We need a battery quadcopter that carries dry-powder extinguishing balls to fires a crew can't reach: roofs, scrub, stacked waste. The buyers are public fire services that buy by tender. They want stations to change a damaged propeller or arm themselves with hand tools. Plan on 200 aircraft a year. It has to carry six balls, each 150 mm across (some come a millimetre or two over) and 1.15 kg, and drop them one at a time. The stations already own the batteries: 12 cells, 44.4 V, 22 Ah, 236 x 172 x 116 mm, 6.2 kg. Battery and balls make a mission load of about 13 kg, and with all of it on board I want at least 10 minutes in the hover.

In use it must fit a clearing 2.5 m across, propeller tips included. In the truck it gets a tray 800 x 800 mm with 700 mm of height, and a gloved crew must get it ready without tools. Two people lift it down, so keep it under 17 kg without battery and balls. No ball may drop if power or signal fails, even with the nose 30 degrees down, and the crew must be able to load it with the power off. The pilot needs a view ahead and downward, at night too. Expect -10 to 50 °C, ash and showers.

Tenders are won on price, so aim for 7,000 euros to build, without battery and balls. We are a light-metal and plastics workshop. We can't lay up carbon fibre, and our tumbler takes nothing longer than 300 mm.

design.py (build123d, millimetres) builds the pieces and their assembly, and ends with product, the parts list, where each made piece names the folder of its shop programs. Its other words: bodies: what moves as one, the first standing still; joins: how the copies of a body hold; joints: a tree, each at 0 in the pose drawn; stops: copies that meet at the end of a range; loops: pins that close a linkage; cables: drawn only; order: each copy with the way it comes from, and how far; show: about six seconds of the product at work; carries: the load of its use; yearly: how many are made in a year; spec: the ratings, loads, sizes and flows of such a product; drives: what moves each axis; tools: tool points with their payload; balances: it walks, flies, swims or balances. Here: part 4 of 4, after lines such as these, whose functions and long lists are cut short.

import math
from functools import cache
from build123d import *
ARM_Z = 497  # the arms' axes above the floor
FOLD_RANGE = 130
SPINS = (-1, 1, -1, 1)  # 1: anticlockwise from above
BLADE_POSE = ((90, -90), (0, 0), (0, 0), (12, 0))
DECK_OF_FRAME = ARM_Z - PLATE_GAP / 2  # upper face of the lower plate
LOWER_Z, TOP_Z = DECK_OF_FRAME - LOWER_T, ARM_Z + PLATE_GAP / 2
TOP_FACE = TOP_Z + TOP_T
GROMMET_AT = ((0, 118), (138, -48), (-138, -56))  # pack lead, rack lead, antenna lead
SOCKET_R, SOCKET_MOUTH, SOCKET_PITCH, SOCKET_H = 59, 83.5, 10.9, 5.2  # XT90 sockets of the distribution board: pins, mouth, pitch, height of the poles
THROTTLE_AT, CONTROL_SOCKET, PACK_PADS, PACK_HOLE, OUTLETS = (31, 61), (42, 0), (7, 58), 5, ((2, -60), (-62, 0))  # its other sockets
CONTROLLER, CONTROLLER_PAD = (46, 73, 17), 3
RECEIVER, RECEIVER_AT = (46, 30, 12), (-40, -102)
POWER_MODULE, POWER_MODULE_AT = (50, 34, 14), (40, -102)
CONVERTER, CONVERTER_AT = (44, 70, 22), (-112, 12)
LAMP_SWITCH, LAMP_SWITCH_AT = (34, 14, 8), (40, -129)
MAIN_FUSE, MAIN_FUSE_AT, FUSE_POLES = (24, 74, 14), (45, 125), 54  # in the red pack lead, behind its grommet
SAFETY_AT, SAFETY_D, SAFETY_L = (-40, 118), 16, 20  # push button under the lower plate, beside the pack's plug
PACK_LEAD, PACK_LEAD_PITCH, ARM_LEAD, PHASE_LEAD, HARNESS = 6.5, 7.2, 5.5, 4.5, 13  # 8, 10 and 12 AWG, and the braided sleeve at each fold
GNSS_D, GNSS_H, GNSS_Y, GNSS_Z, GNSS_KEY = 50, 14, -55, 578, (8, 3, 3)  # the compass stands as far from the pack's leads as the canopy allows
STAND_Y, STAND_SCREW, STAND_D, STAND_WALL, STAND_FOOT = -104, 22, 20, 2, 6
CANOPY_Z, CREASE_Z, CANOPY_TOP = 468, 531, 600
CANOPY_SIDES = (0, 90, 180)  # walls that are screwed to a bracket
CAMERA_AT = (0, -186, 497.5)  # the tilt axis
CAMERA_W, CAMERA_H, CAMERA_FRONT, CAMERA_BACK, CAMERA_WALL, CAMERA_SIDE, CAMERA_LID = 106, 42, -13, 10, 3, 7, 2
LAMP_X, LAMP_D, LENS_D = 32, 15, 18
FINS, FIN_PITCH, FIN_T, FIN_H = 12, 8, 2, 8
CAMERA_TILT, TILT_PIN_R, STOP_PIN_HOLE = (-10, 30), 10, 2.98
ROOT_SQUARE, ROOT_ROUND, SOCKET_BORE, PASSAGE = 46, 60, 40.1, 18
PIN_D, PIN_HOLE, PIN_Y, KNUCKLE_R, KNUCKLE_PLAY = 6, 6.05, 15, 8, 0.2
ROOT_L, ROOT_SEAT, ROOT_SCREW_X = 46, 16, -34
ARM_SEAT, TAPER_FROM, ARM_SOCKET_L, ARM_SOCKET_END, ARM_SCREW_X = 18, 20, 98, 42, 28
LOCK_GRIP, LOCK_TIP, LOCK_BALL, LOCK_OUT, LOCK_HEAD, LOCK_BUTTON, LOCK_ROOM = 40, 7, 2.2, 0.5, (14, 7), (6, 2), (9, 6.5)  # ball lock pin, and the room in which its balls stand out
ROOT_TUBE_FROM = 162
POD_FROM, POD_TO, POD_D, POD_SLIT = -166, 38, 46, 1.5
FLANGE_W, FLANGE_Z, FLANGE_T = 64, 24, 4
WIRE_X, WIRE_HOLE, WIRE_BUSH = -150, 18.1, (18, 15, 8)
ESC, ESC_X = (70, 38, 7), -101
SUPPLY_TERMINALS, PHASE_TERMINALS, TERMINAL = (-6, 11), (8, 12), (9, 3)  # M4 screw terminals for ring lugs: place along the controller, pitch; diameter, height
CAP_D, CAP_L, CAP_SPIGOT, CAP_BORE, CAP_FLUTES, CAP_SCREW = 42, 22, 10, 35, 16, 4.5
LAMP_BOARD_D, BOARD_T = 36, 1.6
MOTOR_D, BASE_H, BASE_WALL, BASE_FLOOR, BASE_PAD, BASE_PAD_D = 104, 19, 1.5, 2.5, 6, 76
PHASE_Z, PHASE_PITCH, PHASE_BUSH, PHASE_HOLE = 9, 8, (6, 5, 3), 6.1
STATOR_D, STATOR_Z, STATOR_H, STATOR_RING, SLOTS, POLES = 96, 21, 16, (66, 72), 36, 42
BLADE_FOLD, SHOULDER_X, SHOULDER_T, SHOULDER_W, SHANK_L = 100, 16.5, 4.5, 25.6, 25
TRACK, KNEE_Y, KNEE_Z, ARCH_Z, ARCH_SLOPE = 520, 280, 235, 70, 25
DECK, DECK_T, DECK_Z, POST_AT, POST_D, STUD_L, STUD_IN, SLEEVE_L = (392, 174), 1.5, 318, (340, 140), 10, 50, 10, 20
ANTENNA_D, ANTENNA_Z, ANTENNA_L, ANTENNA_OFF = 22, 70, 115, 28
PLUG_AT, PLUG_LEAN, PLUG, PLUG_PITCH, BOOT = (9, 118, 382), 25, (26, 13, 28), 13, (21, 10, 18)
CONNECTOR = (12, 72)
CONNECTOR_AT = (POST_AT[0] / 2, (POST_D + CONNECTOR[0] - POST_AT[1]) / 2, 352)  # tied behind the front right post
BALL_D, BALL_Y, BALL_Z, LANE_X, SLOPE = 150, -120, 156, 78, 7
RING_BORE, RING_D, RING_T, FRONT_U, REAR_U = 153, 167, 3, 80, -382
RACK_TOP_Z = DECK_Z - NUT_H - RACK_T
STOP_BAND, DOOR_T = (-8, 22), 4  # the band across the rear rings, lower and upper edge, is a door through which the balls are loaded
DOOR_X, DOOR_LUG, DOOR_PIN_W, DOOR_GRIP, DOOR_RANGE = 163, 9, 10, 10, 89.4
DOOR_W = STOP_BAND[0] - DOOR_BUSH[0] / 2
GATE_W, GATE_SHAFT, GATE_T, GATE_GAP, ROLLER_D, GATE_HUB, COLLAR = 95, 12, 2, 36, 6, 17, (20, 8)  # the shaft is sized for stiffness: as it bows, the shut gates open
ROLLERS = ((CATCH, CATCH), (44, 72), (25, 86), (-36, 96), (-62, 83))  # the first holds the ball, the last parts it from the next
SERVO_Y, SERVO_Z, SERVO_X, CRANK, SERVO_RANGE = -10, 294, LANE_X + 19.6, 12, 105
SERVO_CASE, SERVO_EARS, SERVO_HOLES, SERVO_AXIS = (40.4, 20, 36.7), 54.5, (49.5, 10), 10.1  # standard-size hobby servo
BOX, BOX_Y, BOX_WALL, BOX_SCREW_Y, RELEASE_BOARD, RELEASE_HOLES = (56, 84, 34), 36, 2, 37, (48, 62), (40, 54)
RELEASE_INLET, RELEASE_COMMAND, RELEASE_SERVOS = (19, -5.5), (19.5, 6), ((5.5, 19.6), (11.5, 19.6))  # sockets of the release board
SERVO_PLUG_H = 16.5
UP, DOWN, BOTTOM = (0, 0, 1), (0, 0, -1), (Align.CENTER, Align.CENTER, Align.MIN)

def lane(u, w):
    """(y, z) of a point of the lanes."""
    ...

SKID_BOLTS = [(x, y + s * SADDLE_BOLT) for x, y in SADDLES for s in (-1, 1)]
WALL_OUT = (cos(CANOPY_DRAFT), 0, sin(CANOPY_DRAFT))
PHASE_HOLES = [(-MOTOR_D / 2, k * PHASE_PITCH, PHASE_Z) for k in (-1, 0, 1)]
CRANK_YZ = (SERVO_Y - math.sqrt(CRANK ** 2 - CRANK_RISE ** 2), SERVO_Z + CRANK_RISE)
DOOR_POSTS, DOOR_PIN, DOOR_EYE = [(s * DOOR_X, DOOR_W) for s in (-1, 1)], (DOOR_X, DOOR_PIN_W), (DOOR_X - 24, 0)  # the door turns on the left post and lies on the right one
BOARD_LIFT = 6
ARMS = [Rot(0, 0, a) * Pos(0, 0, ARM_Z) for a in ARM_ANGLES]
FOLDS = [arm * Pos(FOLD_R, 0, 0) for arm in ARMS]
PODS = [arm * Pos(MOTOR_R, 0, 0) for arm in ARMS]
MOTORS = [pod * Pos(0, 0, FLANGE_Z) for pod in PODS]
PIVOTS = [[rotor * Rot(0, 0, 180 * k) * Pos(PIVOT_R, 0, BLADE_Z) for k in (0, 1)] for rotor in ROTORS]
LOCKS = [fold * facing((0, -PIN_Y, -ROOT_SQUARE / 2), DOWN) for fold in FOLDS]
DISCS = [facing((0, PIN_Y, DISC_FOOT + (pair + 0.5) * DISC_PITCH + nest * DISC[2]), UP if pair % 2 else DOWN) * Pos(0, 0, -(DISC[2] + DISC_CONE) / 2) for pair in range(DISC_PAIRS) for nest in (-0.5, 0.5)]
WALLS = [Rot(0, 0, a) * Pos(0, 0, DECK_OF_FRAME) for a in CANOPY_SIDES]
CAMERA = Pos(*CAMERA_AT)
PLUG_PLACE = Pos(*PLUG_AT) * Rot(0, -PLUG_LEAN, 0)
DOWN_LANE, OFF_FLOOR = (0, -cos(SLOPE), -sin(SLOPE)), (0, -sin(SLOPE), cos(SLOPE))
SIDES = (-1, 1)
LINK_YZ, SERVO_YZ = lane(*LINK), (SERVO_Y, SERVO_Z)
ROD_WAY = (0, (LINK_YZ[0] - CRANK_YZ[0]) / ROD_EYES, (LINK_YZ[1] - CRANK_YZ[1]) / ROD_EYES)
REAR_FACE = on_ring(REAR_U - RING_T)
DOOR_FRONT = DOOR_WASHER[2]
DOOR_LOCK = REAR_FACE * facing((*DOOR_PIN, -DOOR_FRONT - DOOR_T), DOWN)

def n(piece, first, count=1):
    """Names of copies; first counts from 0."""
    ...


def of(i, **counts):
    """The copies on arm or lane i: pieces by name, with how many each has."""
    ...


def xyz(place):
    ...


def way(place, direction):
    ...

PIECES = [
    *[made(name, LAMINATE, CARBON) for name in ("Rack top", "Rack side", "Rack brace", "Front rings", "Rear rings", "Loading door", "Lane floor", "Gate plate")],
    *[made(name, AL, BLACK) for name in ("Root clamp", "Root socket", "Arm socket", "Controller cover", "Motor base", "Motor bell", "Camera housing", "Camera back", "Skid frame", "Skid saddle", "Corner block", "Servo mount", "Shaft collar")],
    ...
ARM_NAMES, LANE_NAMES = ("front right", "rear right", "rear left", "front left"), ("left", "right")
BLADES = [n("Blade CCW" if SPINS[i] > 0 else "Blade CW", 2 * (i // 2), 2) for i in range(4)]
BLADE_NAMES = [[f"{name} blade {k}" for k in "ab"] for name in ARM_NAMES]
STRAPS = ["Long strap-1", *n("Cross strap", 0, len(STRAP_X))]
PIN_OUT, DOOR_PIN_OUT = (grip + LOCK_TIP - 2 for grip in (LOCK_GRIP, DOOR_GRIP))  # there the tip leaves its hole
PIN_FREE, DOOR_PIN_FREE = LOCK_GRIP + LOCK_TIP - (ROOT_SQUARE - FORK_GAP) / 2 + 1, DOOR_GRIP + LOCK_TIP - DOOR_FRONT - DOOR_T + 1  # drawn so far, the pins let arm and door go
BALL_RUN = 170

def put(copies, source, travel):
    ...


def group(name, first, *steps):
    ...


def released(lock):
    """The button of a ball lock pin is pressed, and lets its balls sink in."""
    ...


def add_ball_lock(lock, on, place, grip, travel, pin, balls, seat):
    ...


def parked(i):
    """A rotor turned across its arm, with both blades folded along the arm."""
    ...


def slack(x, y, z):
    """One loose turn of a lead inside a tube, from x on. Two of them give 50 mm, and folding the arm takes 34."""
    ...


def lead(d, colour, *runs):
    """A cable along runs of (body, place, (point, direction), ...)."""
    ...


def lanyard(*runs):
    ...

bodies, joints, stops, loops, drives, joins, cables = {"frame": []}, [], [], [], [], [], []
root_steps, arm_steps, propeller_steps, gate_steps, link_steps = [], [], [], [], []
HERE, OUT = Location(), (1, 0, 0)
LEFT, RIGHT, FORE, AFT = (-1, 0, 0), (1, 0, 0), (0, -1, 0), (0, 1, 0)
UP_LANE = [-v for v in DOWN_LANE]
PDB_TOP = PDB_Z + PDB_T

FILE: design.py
for i, name in enumerate(ARM_NAMES):
    arm, rotor, lock, fold = (f"{name} {what}" for what in ("arm", "rotor", "lock", "fold"))
    one = lambda piece: f"{piece}-{i + 1}"
    outward, inward, left, right = (way(ARMS[i], v) for v in ((1, 0, 0), (-1, 0, 0), (0, 1, 0), (0, -1, 0)))
    blade_rings, tangs, discs = n("Blade O-ring", 2 * i, 2), of(i, Blade_tang=2), of(i, Disc_spring=len(DISCS))
    add_ball_lock(lock, "frame", LOCKS[i], LOCK_GRIP, PIN_OUT, of(i, Lock_pin=1, Lock_button=1), of(i, Lock_ball=2), one("Root socket"))
    bodies[arm] = of(i, Arm_socket=1, Friction_washer=1, Arm_socket_screw=1, Arm_tube=1, Pod_seal=1, Pod_housing=1, Pod_clamp_screw=3, Arm_lead_bush=1, Speed_controller=1, Controller_cover=1, Cover_screw=4, Lamp_cap=1, Lamp_board=1, Cap_screw=2,
                     Motor_base=1, Phase_lead_bush=3, Motor_screw=4, Stator_core=1, Stator_winding=1, Bearing_outer_ring=2, Circlip=1, Preload_shim=1, Preload_washer=1)
    bodies[rotor] = of(i, Motor_shaft=1, Motor_bell=1, Magnet_ring=1, Bearing_inner_ring=2, Bearing_spacer=1, Bell_spacer=1, Shaft_washer=1, Shaft_screw=1, Hub_plate=1, Hub_screw=4, Blade_bush=2, Blade_washer=4, Hub_cover=1, Blade_screw=2) + blade_rings
    ahead = (i + 1) % 4  # the arms fold together round the body, so the next one gives way first; the hinge's friction, about 2.5 N m, keeps them folded
    joints += [{"name": fold, "type": "hinge", "on": "frame", "moves": arm, "at": xyz(FOLDS[i] * Pos(0, PIN_Y, 0)), "axis": UP, "range": [0, FOLD_RANGE], "holds_by": [one("Friction washer"), one("Root socket")],
                "after": {**released(lock), lock: PIN_FREE, **parked(i), **released(f"{ARM_NAMES[ahead]} lock"), f"{ARM_NAMES[ahead]} lock": PIN_FREE, **parked(ahead), f"{ARM_NAMES[ahead]} fold": 70}},
               {"name": rotor, "type": "hinge", "on": arm, "moves": rotor, "at": xyz(MOTORS[i] * Pos(0, 0, STATOR_Z)), "axis": UP}]
    stops += [{"joint": fold, "at": at, "between": [one("Arm socket"), one("Root socket")]} for at in (0, FOLD_RANGE)]
    drives.append({"joint": rotor, "by": [one("Stator core"), one("Magnet ring")], "rated": 4, "peak": 8, "speed": 4500 * 6})
    for k, joint in enumerate(BLADE_NAMES[i]):
        ends = [end - BLADE_POSE[i][k] for end in (-BLADE_FOLD, BLADE_FOLD)]
        bodies[joint] = [BLADES[i][k], tangs[k]]
        joins.append([BLADES[i][k], tangs[k], "overmould"])
        joints.append({"name": joint, "type": "hinge", "on": rotor, "moves": joint, "at": xyz(PIVOTS[i][k]), "axis": UP, "range": ends, "holds_by": [f"Blade washer-{4 * i + 2 * k + 2}", BLADES[i][k]],
                       **({"after": {BLADE_NAMES[i][1 - k]: -BLADE_POSE[i][1 - k]}} if abs(BLADE_POSE[i][1 - k]) > 45 else {})})
        stops += [{"joint": joint, "at": at, "between": [BLADES[i][k], one("Hub cover")]} for at in ends]
    joins += [[one("Root tube"), one("Root socket"), "glue"], [one("Arm tube"), one("Arm socket"), "glue"], [one("Pod housing"), one("Arm tube"), "clamp"], [one("Arm lead bush"), one("Pod housing"), "glue"],
              [one("Pod seal"), one("Arm tube"), "press"],  # stretched on; it sheds rain from the pod's end, and the pod drains through its slit
              [one("Speed controller"), one("Pod housing"), "glue"], [one("Lamp board"), one("Lamp cap"), "glue"], [one("Stator core"), one("Motor base"), "glue"], [one("Magnet ring"), one("Motor bell"), "glue"],
              [one("Motor shaft"), one("Motor bell"), "press"], [one("Circlip"), one("Motor base"), "snap"], [of(i, Bearing_outer_ring=2)[0], one("Motor base"), "press"], [one("Friction washer"), one("Arm socket"), "glue"],
              *[[c, one("Motor base"), "glue"] for c in of(i, Phase_lead_bush=3)]]
    joins += [[screw, one(held), "glue"] for screws, held in ((of(i, Hinge_pin=1), "Root socket"), (of(i, Motor_screw=4), "Motor base"), (of(i, Shaft_screw=1), "Motor shaft"), (of(i, Hub_screw=4), "Motor bell"),
                                                              (of(i, Blade_screw=2), "Hub plate"), (of(i, Deck_stud=1, Post_screw=1), "Deck post")) for screw in screws]  # thread locker
    (low_outer, high_outer), (low_inner, high_inner) = of(i, Bearing_outer_ring=2), of(i, Bearing_inner_ring=2)
    root_steps += [put(of(i, Root_clamp=4)[:2], UP, 30),
                   group(f"{name} root", one("Root tube"), put(one("Root socket"), outward, 40), put(one("Root socket screw"), right, 12)), put(f"@{name} root", UP, 60),
                   put(one("Cross screw"), DOWN, 16), put(of(i, Root_clamp=4)[2:], UP, 30)]
    arm_steps += [group(f"{name} bell", one("Motor bell"), put(one("Motor shaft"), UP, 50), put(one("Magnet ring"), DOWN, 40), put(one("Bell spacer"), DOWN, 40)),
                  group(f"{name} motor", one("Motor base"), put(of(i, Phase_lead_bush=3), inward, 6), put([low_outer, low_inner], DOWN, 20), put(one("Circlip"), DOWN, 12),
                        put(one("Bearing spacer"), UP, 26), put(one("Preload shim"), UP, 14), put(one("Preload washer"), UP, 14), put([high_outer, high_inner], UP, 12),
                        put([one("Stator core"), one("Stator winding")], UP, 30), put(f"@{name} bell", UP, 45), put(one("Shaft washer"), DOWN, 12), put(one("Shaft screw"), DOWN, 22)),
                  group(f"{name} lamp", one("Lamp cap"), put(one("Lamp board"), inward, 8)),
                  group(f"{name} pod", one("Pod housing"), put(f"@{name} motor", UP, 10), put(of(i, Motor_screw=4), DOWN, 60)),
                  group(arm, one("Arm tube"), put(one("Arm socket"), inward, 90), put(one("Arm socket screw"), DOWN, 12), put(one("Friction washer"), UP, 12), put(one("Pod seal"), outward, 205), put(f"@{name} pod", outward, 200),
                        put(one("Arm lead bush"), UP, 12), put(of(i, Pod_clamp_screw=3), right, 18), put(f"@{name} lamp", outward, 25), put(of(i, Cap_screw=2)[0], right, 10), put(of(i, Cap_screw=2)[1], left, 10),
                        put(one("Speed controller"), UP, 10), put(one("Controller cover"), UP, 25), put(of(i, Cover_screw=4), UP, 32)),
                  put(f"@{arm}", outward, 30), put(one("Hinge sleeve"), DOWN, 14),
                  group(f"{name} hinge pin", one("Hinge pin"), *[put(disc, UP, 52) for disc in discs]), put(f"@{name} hinge pin", DOWN, 52), put(of(i, Lock_pin=1, Lock_button=1, Lock_ball=2), DOWN, PIN_OUT + 5)]
    # Pack current, its return and the throttle signal run through the hinge in a braided sleeve. They are threaded from the centre, so only ring lugs and a small plug pass the bush.
    # Three phases go on from screw terminals to the stator, and one lead to the lamp.
    esc_in, esc_z, lug_z = ESC_X - ESC[0] / 2, FLANGE_Z + 5, ESC[2] + TERMINAL[1]
    through_fold = lambda y, z: (("frame", ARMS[i], *slack(ROOT_TUBE_FROM + 8, y, z)), (arm, FOLDS[i], *slack(ARM_SCREW_X + 8, y, z)))
    to_bush = lambda y, z: (((WIRE_X - 22, y, z), OUT), ((WIRE_X - z, y, 20), (0.3, 0, 0.95)))
    for s, colour in ((-1, "red"), (1, "black")):
        y, z, pole = s * (ARM_LEAD / 2 + 0.1), -1.5, (s * SOCKET_PITCH / 2, PDB_TOP + SOCKET_H - ARM_Z)
        cables.append(lead(ARM_LEAD, colour, ("frame", ARMS[i], ((SOCKET_MOUTH, *pole), OUT), ((SOCKET_MOUTH + 20, *pole), OUT)), *through_fold(y, z),
                           (arm, PODS[i], *to_bush(y, z), ((esc_in + 6, y, FLANGE_Z + lug_z + 1), OUT), ((ESC_X + SUPPLY_TERMINALS[0] - TERMINAL[0] / 2, s * SUPPLY_TERMINALS[1] / 2, FLANGE_Z + lug_z), OUT))))
    throttle = [math.copysign(at, side) for at, side in zip(THROTTLE_AT, outward)]
    cables.append(lead(2.5, "white", ("frame", HERE, ((*throttle, PDB_TOP), UP)), ("frame", ARMS[i], ((SOCKET_MOUTH + 26, 0, 8), OUT)), *through_fold(0, 3.5), (arm, PODS[i], *to_bush(0, 3.5), ((esc_in, 0, esc_z + 2), OUT))))
    cables.append({**lead(HARNESS, "black", *through_fold(0, 0)), "finish": "#141414 fabric"})
    for k, (_, y, _) in enumerate(PHASE_HOLES):
        cables.append(lead(PHASE_LEAD, "black", (arm, MOTORS[i], ((ESC_X + PHASE_TERMINALS[0] + TERMINAL[0] / 2, (k - 1) * PHASE_TERMINALS[1], lug_z), OUT), ((-MOTOR_D / 2 - 6, y, PHASE_Z), OUT), ((-MOTOR_D / 2 + 2, y, PHASE_Z), OUT),
                                                 ((-39, y, STATOR_Z - 4.5), (0.5, 0, 0.87)))))
    side = -ROOT_SQUARE / 2  # the lock pin's lanyard ends under the root socket's screw, and its slack lies inside the canopy
    cables.append(lanyard((lock, FOLDS[i], ((-5, -PIN_Y - 2, side - 2), LEFT)),
                          ("frame", FOLDS[i], ((-24, side, side), LEFT), ((-56, -34, -12), (-0.3, -0.3, 0.9)), ((-50, -34, 10), (0.9, 0.2, 0.3)), ((ROOT_SCREW_X - 2, side - 1, 2), (0.7, 0, -0.7)))))
    cables.append(lead(2, "white", (arm, PODS[i], ((esc_in, 0, esc_z - 2), (-1, 0, 0)), ((WIRE_X + 6, 0, 20), DOWN), ((WIRE_X + 28, 0, 0), OUT), ((POD_TO - CAP_SPIGOT, 0, 0), OUT))))

for i, name in enumerate(LANE_NAMES):
    s, crank, link, gate, parting, ball = SIDES[i], *(f"{name} {what}" for what in ("servo", "push rod", "gate", "parting sleeve", "ball"))
    one = lambda piece: f"{piece}-{i + 1}"
    (crank_ball, gate_ball), (crank_end, gate_end), plates = of(i, Rod_end_ball=2), of(i, Rod_end=2), of(i, Gate_plate=2)
    bodies[crank] = [one("Servo output"), one("Crank screw"), crank_ball]
    bodies[link] = of(i, Rod_end=2, Push_rod=1, Push_rod_nut=2)
    bodies[gate] = of(i, Gate_hub=1, Gate_plate=2, Gate_roller=5, Roller_screw=10, Link_spacer=2, Link_bolt=1, Link_nut=1) + [gate_ball]
    bodies[parting], bodies[ball] = [one("Parting sleeve")], [one("Extinguishing ball")]
    joints += [{"name": crank, "type": "hinge", "on": "frame", "moves": crank, "at": [s * (SERVO_X - 11), *SERVO_YZ], "axis": OUT, "range": [0, SERVO_RANGE]},
               {"name": link, "type": "hinge", "on": crank, "moves": link, "at": [s * LANE_X, *CRANK_YZ], "axis": OUT},  # a ball joint at each end of the rod
               {"name": gate, "type": "hinge", "on": "frame", "moves": gate, "at": [s * LANE_X, *lane(0, GATE_W)], "axis": [-1, 0, 0]},
               {"name": parting, "type": "hinge", "on": gate, "moves": parting, "at": [s * LANE_X, *lane(*ROLLERS[-1])], "axis": OUT},
               # The ball rolls down the lane and falls from its end
               {"name": ball, "type": "slide", "on": "frame", "moves": ball, "at": [s * LANE_X, BALL_Y, BALL_Z], "axis": DOWN_LANE, "range": [0, BALL_RUN], "comes_out": True, "after": {crank: SERVO_RANGE},
                "holds_by": [one("Extinguishing ball"), of(i, Gate_roller=5)[0]]}]
    loops.append({"between": [link, gate], "at": [s * LANE_X, *LINK_YZ], "axis": OUT})
    stops.append({"joint": crank, "at": 0, "between": [crank_end, one("Stop screw")]})
    joins.append([one("Crank screw"), one("Servo output"), "glue"])  # thread locker
    drives.append({"joint": crank, "by": [one("Servo case"), one("Servo output")], "rated": 0.7, "peak": 2, "speed": 375})
    gate_steps += [group(gate, plates[0], put([one("Gate hub"), *of(i, Gate_roller=5)], OUT, 10), put(one("Parting sleeve"), OUT, GATE_GAP + 2), put(plates[1], OUT, 10), put(of(i, Roller_screw=10)[:5], (-1, 0, 0), 12), put(of(i, Roller_screw=10)[5:], OUT, 12)),
                   group(f"{name} servo unit", one("Servo mount"), put([one("Servo case"), one("Servo output")], DOWN, 30), put(of(i, Servo_washer=4), (-s, 0, 0), 20), put(of(i, Servo_screw=4), (-s, 0, 0), 25))]
    link_steps += [group(link, one("Push rod"), *[step for nut, end, side in zip(of(i, Push_rod_nut=2), ([crank_end, crank_ball], [gate_end, gate_ball]), ([-v for v in ROD_WAY], ROD_WAY)) for step in (put(nut, side, 14), put(end, side, 14))])]

# The lanes are loaded from behind, with the gates shut and no power. Open, the door leans past its centre on the root of the rear left arm.
bodies["door"] = ["Loading door-1"]
joints += [{"name": "door", "type": "hinge", "on": "frame", "moves": "door", "at": xyz(REAR_FACE * Pos(*DOOR_POSTS[0], -DOOR_FRONT - DOOR_T / 2)), "axis": DOWN_LANE, "range": [0, DOOR_RANGE], "after": {**released("door lock"), "door lock": DOOR_PIN_FREE}}]
add_ball_lock("door lock", "door", DOOR_LOCK, DOOR_GRIP, DOOR_PIN_OUT, of(0, Door_pin=1, Door_pin_button=1), of(0, Door_pin_ball=2), "Rear rings-1")
stops += [{"joint": "door", "at": at, "between": ["Loading door-1", other]} for at, other in ((0, "Door bush-2"), (DOOR_RANGE, "Root socket-3"))]
cables.append(lanyard(("door lock", REAR_FACE, ((DOOR_X + 5, DOOR_PIN_W, -8), RIGHT)),
                      ("door", REAR_FACE, ((DOOR_X + 16, DOOR_W, -14), FORE), ((DOOR_X - 10, DOOR_W - 16, -16), LEFT), ((*DOOR_EYE, -DOOR_FRONT - DOOR_T), UP))))

bodies["camera"] = ["Camera housing-1", "Camera module-1", "Camera back-1", "Tilt stop pin-1", *of(0, Head_lamp=2, Camera_screw=4, Camera_lead_bush=3, Tilt_screw=2, Tilt_washer=2, Tilt_wave_washer=2)]
joints.append({"name": "camera tilt", "type": "hinge", "on": "frame", "moves": "camera", "at": CAMERA_AT, "axis": OUT, "range": CAMERA_TILT, "holds_by": ["Tilt wave washer-2", "Camera fork-1"]})
stops += [{"joint": "camera tilt", "at": at, "between": ["Tilt stop pin-1", "Camera fork-1"]} for at in CAMERA_TILT]
joins += [*[[nut, f"Canopy bracket-{k // 2 + 1}", "press"] for piece in ("Foot nut", "Wall nut") for k, nut in enumerate(n(piece, 0, 6))], *[[nut, "Camera fork-1", "press"] for nut in n("Fork nut", 0, 2)],
          *[[c, "GNSS stand-1", "press"] for c in n("Stand insert", 0, 2)], *[[c, "Release box-1", "press"] for c in n("Box insert", 0, 6)], ["Holder insert-1", "Antenna holder-1", "press"],  # the inserts are melted in
          *[[c, "Lower plate-1", "glue"] for c in ("Receiver-1", "Power module-1", "Rack converter-1", "Lamp switch-1", "Main fuse-1")],  # on adhesive tape
          ["Safety switch-1", "Lower plate-1", "glue"],  # which seals its hole
          *[[c, "Camera housing-1", "glue"] for c in n("Tilt screw", 0, 2)],  # thread locker
          *[[c, "Lower plate-1", "snap"] for c in n("Grommet", 0, 3)], ["Foam pad-1", "Distribution board-1", "glue"], ["Flight controller-1", "Foam pad-1", "glue"], ["GNSS antenna-1", "GNSS stand-1", "glue"], ["Tilt stop pin-1", "Camera housing-1", "press"],
          *[[c, "Camera back-1", "glue"] for c in ("Camera module-1", *n("Head lamp", 0, 2), *n("Camera lead bush", 0, 3))],
          ["Plug boot-1", "Pack plug-1", "glue"], *[[c, "Skid frame-1", "glue"] for c in n("Skid joiner", 0, 2)],
          *[["Connector tie-1", held, "tie"] for held in ("Deck post-3", "Rack connector-1")],
          *[[c, held, "tie"] for c in n("Cable tie", 0, 2) for held in ("Skid frame-2", "Antenna holder-1")], *[[c, "Deck-1", "tie"] for c in STRAPS]]  # the straps close by hook and loop

for i, name in enumerate(ARM_NAMES):  # each propeller is built and balanced on the bench, and goes on and off as one
    propeller_steps += [*[group(joint, bodies[joint][1], put(bodies[joint][0], UP, 12)) for joint in BLADE_NAMES[i]],
                        group(f"{name} propeller", f"Hub plate-{i + 1}", put(of(i, Blade_bush=2) + n("Blade O-ring", 2 * i, 2), UP, 16), put(of(i, Blade_washer=4)[::2], UP, 14), *[put(f"@{joint}", UP, 40) for joint in BLADE_NAMES[i]],
                              put(of(i, Blade_washer=4)[1::2], UP, 8), put(f"Hub cover-{i + 1}", UP, 8), put(of(i, Blade_screw=2), UP, 28)),
                        put(f"@{name} propeller", UP, 10), put(of(i, Hub_screw=4), UP, 32)]

order = [
    {"put": ["Lower plate-1"]}, put(n("Grommet", 0, 3), UP, 12), put("Safety switch-1", DOWN, 26),
    *[step for k, a in enumerate(CANOPY_SIDES) for step in (group(f"bracket {k + 1}", f"Canopy bracket-{k + 1}", put(of(k, Foot_nut=2), UP, 6), put(of(k, Wall_nut=2), [-v for v in way(WALLS[k], WALL_OUT)], 6)), put(f"@bracket {k + 1}", UP, 10))],
    put(n("Bracket screw", 0, 6), DOWN, 12),
    group("camera head", "Camera housing-1", put(["Camera module-1", *n("Head lamp", 0, 2)], AFT, 28), put("Camera back-1", AFT, 6), put(n("Camera screw", 0, 4) + n("Camera lead bush", 0, 3), AFT, 12), put("Tilt washer-1", LEFT, 4), put("Tilt washer-2", RIGHT, 4)),
    group("camera", "Camera fork-1", put(n("Fork nut", 0, 2), UP, 6), put("@camera head", FORE, 40), put("Tilt stop pin-1", RIGHT, 14),
          *[put(f"{piece}-{k + 1}", side, 14) for piece in ("Tilt wave washer", "Tilt screw") for k, side in enumerate((LEFT, RIGHT))]),
    put("@camera", UP, 10), put(n("Fork screw", 0, 2), DOWN, 12),
    put(n("Board spacer", 0, 4) + n("Frame spacer", 0, 4), UP, 10), put(n("Board spacer screw", 0, 4) + n("Frame screw", 0, 4), DOWN, 14),
    put("Distribution board-1", UP, 50), put(n("Board screw", 0, 4), UP, 10), put(["Foam pad-1", "Receiver-1", "Power module-1", "Rack converter-1", "Lamp switch-1", "Main fuse-1"], UP, 50), put("Flight controller-1", UP, 40),
    group("plug", "Pack plug-1", put("Plug boot-1", way(PLUG_PLACE, UP), 10)), put("@plug", AFT, 60), {"put": ["Lead tie-1"], "in_place": "tied"},
    put(n("Deck post", 0, 4), DOWN, 10), put(n("Post screw", 0, 4), UP, 16),
    *root_steps,
    group("stand", "GNSS stand-1", put(n("Stand insert", 0, 2), DOWN, 8), put("GNSS antenna-1", UP, 6)),
    group("top", "Top plate-1", put("@stand", UP, 6), put(n("Stand screw", 0, 2), DOWN, 12)),
    put("@top", UP, 20), put(n("Clamp bolt", 0, 16), DOWN, 70), put(n("Clamp nut", 0, 16), UP, 14), put(n("Frame screw", 4, 4), UP, 14),
    group("skids", "Skid frame-1", put(n("Skid joiner", 0, 2), LEFT, 122), put("Skid frame-2", LEFT, 122)),
    put(n("Skid saddle", 0, 4), DOWN, 10), put("@skids", DOWN, 16), put(n("Skid saddle", 4, 4), DOWN, 12), put(n("Skid bolt", 0, 8), DOWN, 44),
    *[{"put": [nut], "path": [[0, 0, 11], [0, math.copysign(70, y), 0]]} for nut, (x, y) in zip(n("Skid nut", 0, 8), SKID_BOLTS)],
    put(n("Deck stud", 0, 4), DOWN, 14), put("Deck-1", DOWN, 50), put(n("Deck nut", 0, 4), DOWN, 48),
    *[{"put": [strap], "in_place": "threaded"} for strap in STRAPS],
    *arm_steps,
    group("antenna", "Antenna holder-1", put("Holder insert-1", RIGHT, 8), put("Link antenna-1", DOWN, 100), put("Holder screw-1", RIGHT, 14)), put("@antenna", RIGHT, 12), {"put": n("Cable tie", 0, 2), "in_place": "tied"},
    *gate_steps, *link_steps,
    group("release unit", "Release box-1", put(n("Box insert", 0, 6), UP, 30), put("Release board-1", UP, 25), put(n("Release board screw", 0, 4), UP, 25)),
    group("rack head", "Rack top-1", put(n("Stop screw", 0, 2), UP, 14), put(n("Stop nut", 0, 2), DOWN, 12),
          put([*n("Corner block", 0, 6), "@left servo unit", "@right servo unit", "@release unit"], DOWN, 10), put(n("Rack top screw", 0, 12), UP, 12)),
    group("gates", "Gate shaft-1", put("Shaft collar-2", LEFT, 110), put("@left gate", LEFT, 105), put("Shaft collar-1", LEFT, 65), put("Shaft collar-3", RIGHT, 110), put("@right gate", RIGHT, 105), put("Shaft collar-4", RIGHT, 65), put(n("Collar screw", 0, 4), UP, 8)),
    group("rack", "Lane floor-1", put(n("Cross bar", 0, 4), DOWN, 10), put(n("Floor screw", 0, 8), OFF_FLOOR, 14), put("Rear rings-1", UP_LANE, 10), put(n("Lane rod", 0, 8), DOWN_LANE, 10), put("Rack brace-1", DOWN_LANE, 310), put("Front rings-1", DOWN_LANE, 10),
          put(n("Rear ring screw", 0, 10), UP_LANE, 14), put(n("Front ring screw", 0, 10), DOWN_LANE, 14), put("Rack side-1", LEFT, 10), put("Rack side-2", RIGHT, 10), put("@gates", UP, 60),
          put(n("Door bush", 0, 2), UP_LANE, 10), put(n("Door washer", 0, 2), UP_LANE, 10), put("Loading door-1", UP_LANE, 10), put(n("Door keeper", 0, 2), UP_LANE, 6), put(n("Door screw", 0, 2), UP_LANE, 24),
          put(n("Door nut", 0, 2), DOWN_LANE, 12), put(of(0, Door_pin=1, Door_pin_button=1, Door_pin_ball=2), UP_LANE, DOOR_PIN_OUT + 5),
          put(n("Bar screw", 0, 5), LEFT, 14), put(n("Bar screw", 5, 5), RIGHT, 14), put("@rack head", UP, 40), put(n("Side screw", 0, 4), LEFT, 14), put(n("Side screw", 4, 4), RIGHT, 14), put(n("Brace screw", 0, 4), AFT, 12),
          *[step for i, name in enumerate(LANE_NAMES) for step in (put(f"@{name} push rod", [0, -ROD_WAY[2], ROD_WAY[1]], 10), put(f"Crank screw-{i + 1}", (-SIDES[i], 0, 0), 14), put(of(i, Link_spacer=2), UP, 12),
                                                                   put(f"Link bolt-{i + 1}", (SIDES[i], 0, 0), 50), put(f"Link nut-{i + 1}", (-SIDES[i], 0, 0), 10))]),
    put("@rack", DOWN, 40), put(n("Rack sleeve", 0, 4), DOWN, 38), put(n("Rack washer", 0, 4), DOWN, 14), put(n("Rack nut", 0, 4), DOWN, 20), put("Rack connector-1", AFT, 20), {"put": ["Connector tie-1"], "in_place": "tied"},
    put("Canopy-1", UP, 100), *[put(n(piece, 2 * k, 2), way(wall, WALL_OUT), 12) for k, wall in enumerate(WALLS) for piece in ("Canopy washer", "Canopy screw")],
    *propeller_steps,
    put(n("Extinguishing ball", 0, 2), UP_LANE, BALL_D - REAR_U),  # through the open door
]

# Supply rails
#   44.4 V (50.4 V full), 75 A in hover and 280 A at most, for seconds: from the 12-cell 22 Ah flight pack with its own cell monitor, which the crew straps on the deck and which is left out here;
#     its plug is the isolator, and 8 AWG leads run to the distribution board, the red one through the 300 A main fuse; every outlet there has its own fuse
#   44.4 V, 70 A at most each: XT90 sockets behind 60 A fuses, 10 AWG pairs to the four speed controllers; these are set to 70 A from the pack and 90 A in the 12 AWG phases, of which 8 N m takes 84 A;
#     4,500 rpm is reached on a full pack only; each controller gives 5 V 0.1 A to its lamp board
#   5 V 3 A and 12 V 3 A: power module on a fused outlet; 5 V for flight controller and GNSS, 12 V for receiver, camera and, through the lamp switch, the two 8 W lamps
#   24 V 3 A: rack converter on a fused outlet, through the rack connector to the release board, which makes 6.8 V 5 A for the two gate servos
# Signals, all 3.3 V: throttle pulses from the flight controller through the distribution board to each speed controller; a pulse to the lamp switch, only while armed; drop command and enable to the release board;
#   each servo has its own potentiometer
# There is no brake, encoder or stop button: the safety switch tells the flight controller to free the throttle, which is locked at power-up, the pilot disarms by radio, and the gates stay shut past dead centre when power or signal fails
# The boards are lacquered against damp, a thin lead is drawn as one cable for all its cores, and lugs and cable plugs are left out
CONTROLLER_Z = PDB_TOP + CONTROLLER_PAD + 8
(pack_x, pack_y), (rack_x, rack_y), (coax_x, coax_y) = GROMMET_AT
switch_top = lambda x: ((LAMP_SWITCH_AT[0] + x, LAMP_SWITCH_AT[1], DECK_OF_FRAME + LAMP_SWITCH[2]), DOWN)
fuse_in, fuse_out = ((MAIN_FUSE_AT[0], MAIN_FUSE_AT[1] + end * FUSE_POLES / 2, DECK_OF_FRAME + MAIN_FUSE[2]) for end in (1, -1))
onward = {1: (((24, 135, PDB_TOP + 27), (0.77, 0.64, 0)), (fuse_in, DOWN)),  # red, to the main fuse
          -1: (((pack_x - PACK_LEAD_PITCH / 2, 88, PDB_TOP + 25), FORE), ((-PACK_PADS[0], PACK_PADS[1], PDB_TOP), DOWN))}
for s, colour in ((1, "red"), (-1, "black")):
    x = pack_x + s * PACK_LEAD_PITCH / 2
    cables.append(lead(PACK_LEAD, colour, ("frame", PLUG_PLACE, ((s * PLUG_PITCH / 2, 0, 0), UP), ((s * (BOOT[0] - PACK_LEAD - 3) / 2, 0, BOOT[2]), UP)),
                       ("frame", HERE, ((x, pack_y, LOWER_Z - 12), UP), ((x, pack_y, DECK_OF_FRAME + 10), UP), *onward[s])))
on_connector = lambda y, end: ((CONNECTOR_AT[0], CONNECTOR_AT[1] + y, CONNECTOR_AT[2] + end * CONNECTOR[1]), DOWN)
on_board = lambda socket, above=0: ((socket[0], BOX_Y + socket[1], RACK_TOP_Z - BOX[2] + BOARD_LIFT + BOARD_T + above), DOWN)
cables += [
    lead(PACK_LEAD, "red", ("frame", HERE, (fuse_out, UP), ((26, 78, PDB_TOP + 27), (-0.69, -0.72, 0)), ((*PACK_PADS, PDB_TOP), DOWN))),
    lead(2, "white", ("frame", HERE, ((*SAFETY_AT, LOWER_Z + SAFETY_L), UP), ((-26, 80, PDB_TOP + 24), (0.3, -0.95, 0)), ((-16, CONTROLLER[1] / 2, CONTROLLER_Z + 4), FORE))),
    lead(3.5, "red", ("frame", HERE, ((*OUTLETS[0], PDB_TOP), UP), ((20, -76, PDB_TOP + 26), (0.75, -0.66, 0)), ((POWER_MODULE_AT[0], POWER_MODULE_AT[1] + 10, DECK_OF_FRAME + POWER_MODULE[2]), DOWN))),
    lead(3.5, "red", ("frame", HERE, ((*OUTLETS[1], PDB_TOP), UP), ((-80, 4, PDB_TOP + 22), LEFT), ((CONVERTER_AT[0] + 12, CONVERTER_AT[1], DECK_OF_FRAME + CONVERTER[2]), DOWN))),
    lead(3, "black", ("frame", HERE, ((POWER_MODULE_AT[0] - POWER_MODULE[0] / 2, -96, DECK_OF_FRAME + 8), LEFT), ((-8, -76, CONTROLLER_Z), AFT), ((-8, -CONTROLLER[1] / 2, CONTROLLER_Z), AFT))),
    lead(3, "black", ("frame", HERE, ((POWER_MODULE_AT[0] - POWER_MODULE[0] / 2, -110, DECK_OF_FRAME + 6), LEFT), ((RECEIVER_AT[0] + RECEIVER[0] / 2, -110, DECK_OF_FRAME + 6), LEFT))),
    lead(2.5, "white", ("frame", HERE, ((-26, RECEIVER_AT[1] + RECEIVER[1] / 2, DECK_OF_FRAME + 7), AFT), ((-18, -68, CONTROLLER_Z), (0.2, 0.9, 0.3)), ((-16, -CONTROLLER[1] / 2, CONTROLLER_Z), AFT))),
    lead(3, "white", ("frame", HERE, ((CONTROLLER[0] / 2, 0, CONTROLLER_Z + 4), RIGHT), ((*CONTROL_SOCKET, PDB_TOP), DOWN))),
    lead(3, "black", ("frame", HERE, ((0, GNSS_Y - 5, GNSS_Z), (0, -0.67, -0.74)), ((0, STAND_Y + 6, TOP_FACE + 14), (0, -0.5, -0.87)), ((0, STAND_Y + 14, TOP_FACE + 2), AFT), ((0, -80, TOP_FACE + 1), (0, 0.95, -0.3)),
                      ((0, -CONTROLLER[1] / 2, CONTROLLER_Z + 5), AFT))),
    lead(2.5, "red", ("frame", HERE, ((POWER_MODULE_AT[0] + 12, POWER_MODULE_AT[1] - 6, DECK_OF_FRAME + POWER_MODULE[2]), UP), ((POWER_MODULE_AT[0] + 12, POWER_MODULE_AT[1] - 16, DECK_OF_FRAME + 24), FORE), switch_top(12))),
    lead(2, "white", ("frame", HERE, ((16, -CONTROLLER[1] / 2, CONTROLLER_Z + 4), FORE), ((22, -108, CONTROLLER_Z + 2), FORE), switch_top(-13))),
    # The camera's lead lies across the nose in a loose S, which takes up the tilt.
    lead(3, "black", ("camera", CAMERA, ((0, CAMERA_BACK, 0), AFT), ((0, CAMERA_BACK + CAMERA_LID + FIN_H + 1, 0), AFT)),
         ("frame", HERE, ((-30, -142, DECK_OF_FRAME + 18), (-0.9, -0.25, -0.35)), ((RECEIVER_AT[0] - 18, RECEIVER_AT[1] - RECEIVER[1] / 2, DECK_OF_FRAME + 6), AFT))),
    *[lead(2.5, "red", ("camera", CAMERA, ((s * LAMP_X, CAMERA_BACK, 0), AFT), ((s * LAMP_X, CAMERA_BACK + CAMERA_LID + FIN_H + 1, 0), AFT)),
           ("frame", HERE, ((24 + 20 * s, -143, DECK_OF_FRAME + 34), (0.9 - 0.7 * max(s, 0), 0.5, 0)), switch_top(4 * s))) for s in SIDES],
    lead(4, "black", ("frame", HERE, ((CONVERTER_AT[0], CONVERTER_AT[1] - CONVERTER[1] / 2, DECK_OF_FRAME + 14), FORE), ((-70, -68, 512), RIGHT), ((80, -66, 512), RIGHT), ((rack_x, rack_y, DECK_OF_FRAME + 4), DOWN), ((rack_x, rack_y, LOWER_Z - 4), DOWN), on_connector(-1.5, 1))),
    lead(4, "black", ("frame", HERE, on_connector(-1.5, 0), ((202, -30, DECK_Z), DOWN), ((172, 0, 270), (-0.9, 0.3, 0)), ((120, 24, 272), LEFT), ((40, BOX_Y - 12, RACK_TOP_Z - 4), LEFT), ((26, BOX_Y - 12, RACK_TOP_Z - 4), LEFT), on_board(RELEASE_INLET))),
    lead(2.5, "black", ("frame", HERE, ((CONTROLLER[0] / 2, -14, CONTROLLER_Z + 4), RIGHT), ((100, -36, 502), RIGHT), ((rack_x, rack_y + 4.5, DECK_OF_FRAME + 4), DOWN), ((rack_x, rack_y + 4.5, LOWER_Z - 4), DOWN), on_connector(2, 1))),
    lead(2.5, "black", ("frame", HERE, on_connector(2, 0), ((202, -25, DECK_Z), DOWN), ((172, 5, 270), (-0.9, 0.3, 0)), ((120, 34, 272), LEFT), ((40, BOX_Y + 12, RACK_TOP_Z - 4), LEFT), ((26, BOX_Y + 12, RACK_TOP_Z - 4), LEFT), on_board(RELEASE_COMMAND))),
    *[lead(1.3, colour, ("frame", Pos(0, 0, 1.4 * k), ((s * (SERVO_X + 22.7), SERVO_Y + SERVO_AXIS, SERVO_Z), AFT), ((s * 104, 34, SERVO_Z + 8), (-s, 0.3, 0)), ((s * 36, BOX_Y + 16, RACK_TOP_Z - 4), (-s, 0, 0)),
                         ((s * 24, BOX_Y + 16, RACK_TOP_Z - 4), (-s, 0, 0))), ("frame", HERE, *[on_board((x, y + 2.54 * k), above) for above in (SERVO_PLUG_H, 0)]))
      for s, (x, y) in zip(SIDES, RELEASE_SERVOS) for k, colour in ((-1, "orange"), (0, "red"), (1, "brown"))],
    lead(3, "black", ("frame", HERE, ((RECEIVER_AT[0] - RECEIVER[0] / 2, RECEIVER_AT[1], DECK_OF_FRAME + 6), LEFT), ((-108, -74, DECK_OF_FRAME + 20), (-0.8, 0.5, 0)), ((coax_x, coax_y, DECK_OF_FRAME), DOWN), ((coax_x, coax_y, LOWER_Z - 8), DOWN),
                      ((-176, -120, 430), (-0.1, -1, -0.5)), ((-184, -190, 378), (-0.4, -0.45, -0.8)), ((-238, -250, 268), (-0.3, -0.4, -0.85)), ((ANTENNA_OFF - TRACK / 2, -KNEE_Y, ANTENNA_Z + ANTENNA_L), DOWN))),
]


def flying(turns, **more):
    return {**{f"{name} rotor": spin * turns * 360 for name, spin in zip(ARM_NAMES, SPINS)}, **more}


both = lambda what, value: {f"{name} {what}": value for name in LANE_NAMES}
stowed = {joint: value + (SPINS[i] * 9 * 360 if joint.endswith("rotor") else 0) for i in range(4) for joint, value in parked(i).items()}
product = {
    "name": "Firefighting quadcopter drone", "yearly": 200, "balances": True,
    "pieces": {name: entry for piece in PIECES for name, entry in piece.items()},
    "bodies": bodies, "joins": joins, "joints": joints, "stops": stops, "loops": loops, "drives": drives, "cables": cables, "order": order,
    "tools": [{"on": "Rack top-1", "at": [0, 0, RACK_TOP_Z], "payload_kg": 13}],  # of this, the pack's 6.2 kg lie on the deck just above
    "carries": [{"on": ["Deck-1"], "newtons": 61}, {"on": ["Lane floor-1"], "newtons": 68}],
    "show": [{"move": {**{BLADE_NAMES[i][k]: -BLADE_POSE[i][k] for i in range(4) for k in (0, 1) if BLADE_POSE[i][k]}, "camera tilt": CAMERA_TILT[1]}, "seconds": 0.7},
             {"move": flying(3), "light": True, "seconds": 1.1, "steady": True},
             {"move": flying(5, **both("servo", SERVO_RANGE)), "seconds": 0.7, "steady": True},
             {"move": flying(7, **both("ball", BALL_RUN)), "seconds": 0.7, "steady": True},
             {"move": flying(9, **both("servo", 0)), "seconds": 0.7, "steady": True},
             {"move": {**stowed, **{ball: sunk for name in (*ARM_NAMES, "door") for ball, sunk in released(f"{name} lock").items()}}, "seconds": 0.7},
             {"move": {**{f"{name} lock": PIN_FREE for name in ARM_NAMES}, "door lock": DOOR_PIN_FREE}, "seconds": 0.3},
             {"move": {"door": DOOR_RANGE}, "seconds": 0.5}, {"move": {"door": 0}, "seconds": 0.4},
             {"move": {**{f"{name} fold": FOLD_RANGE for name in ARM_NAMES}, "door lock": 0}, "seconds": 1.2}],
    "spec": {"grams": 15100, "size": [None, None, CANOPY_TOP], "volts": 44.4, "watts": 3600, "celsius": [-10, 50], "use": "outdoor", "rpm": 2800},
}
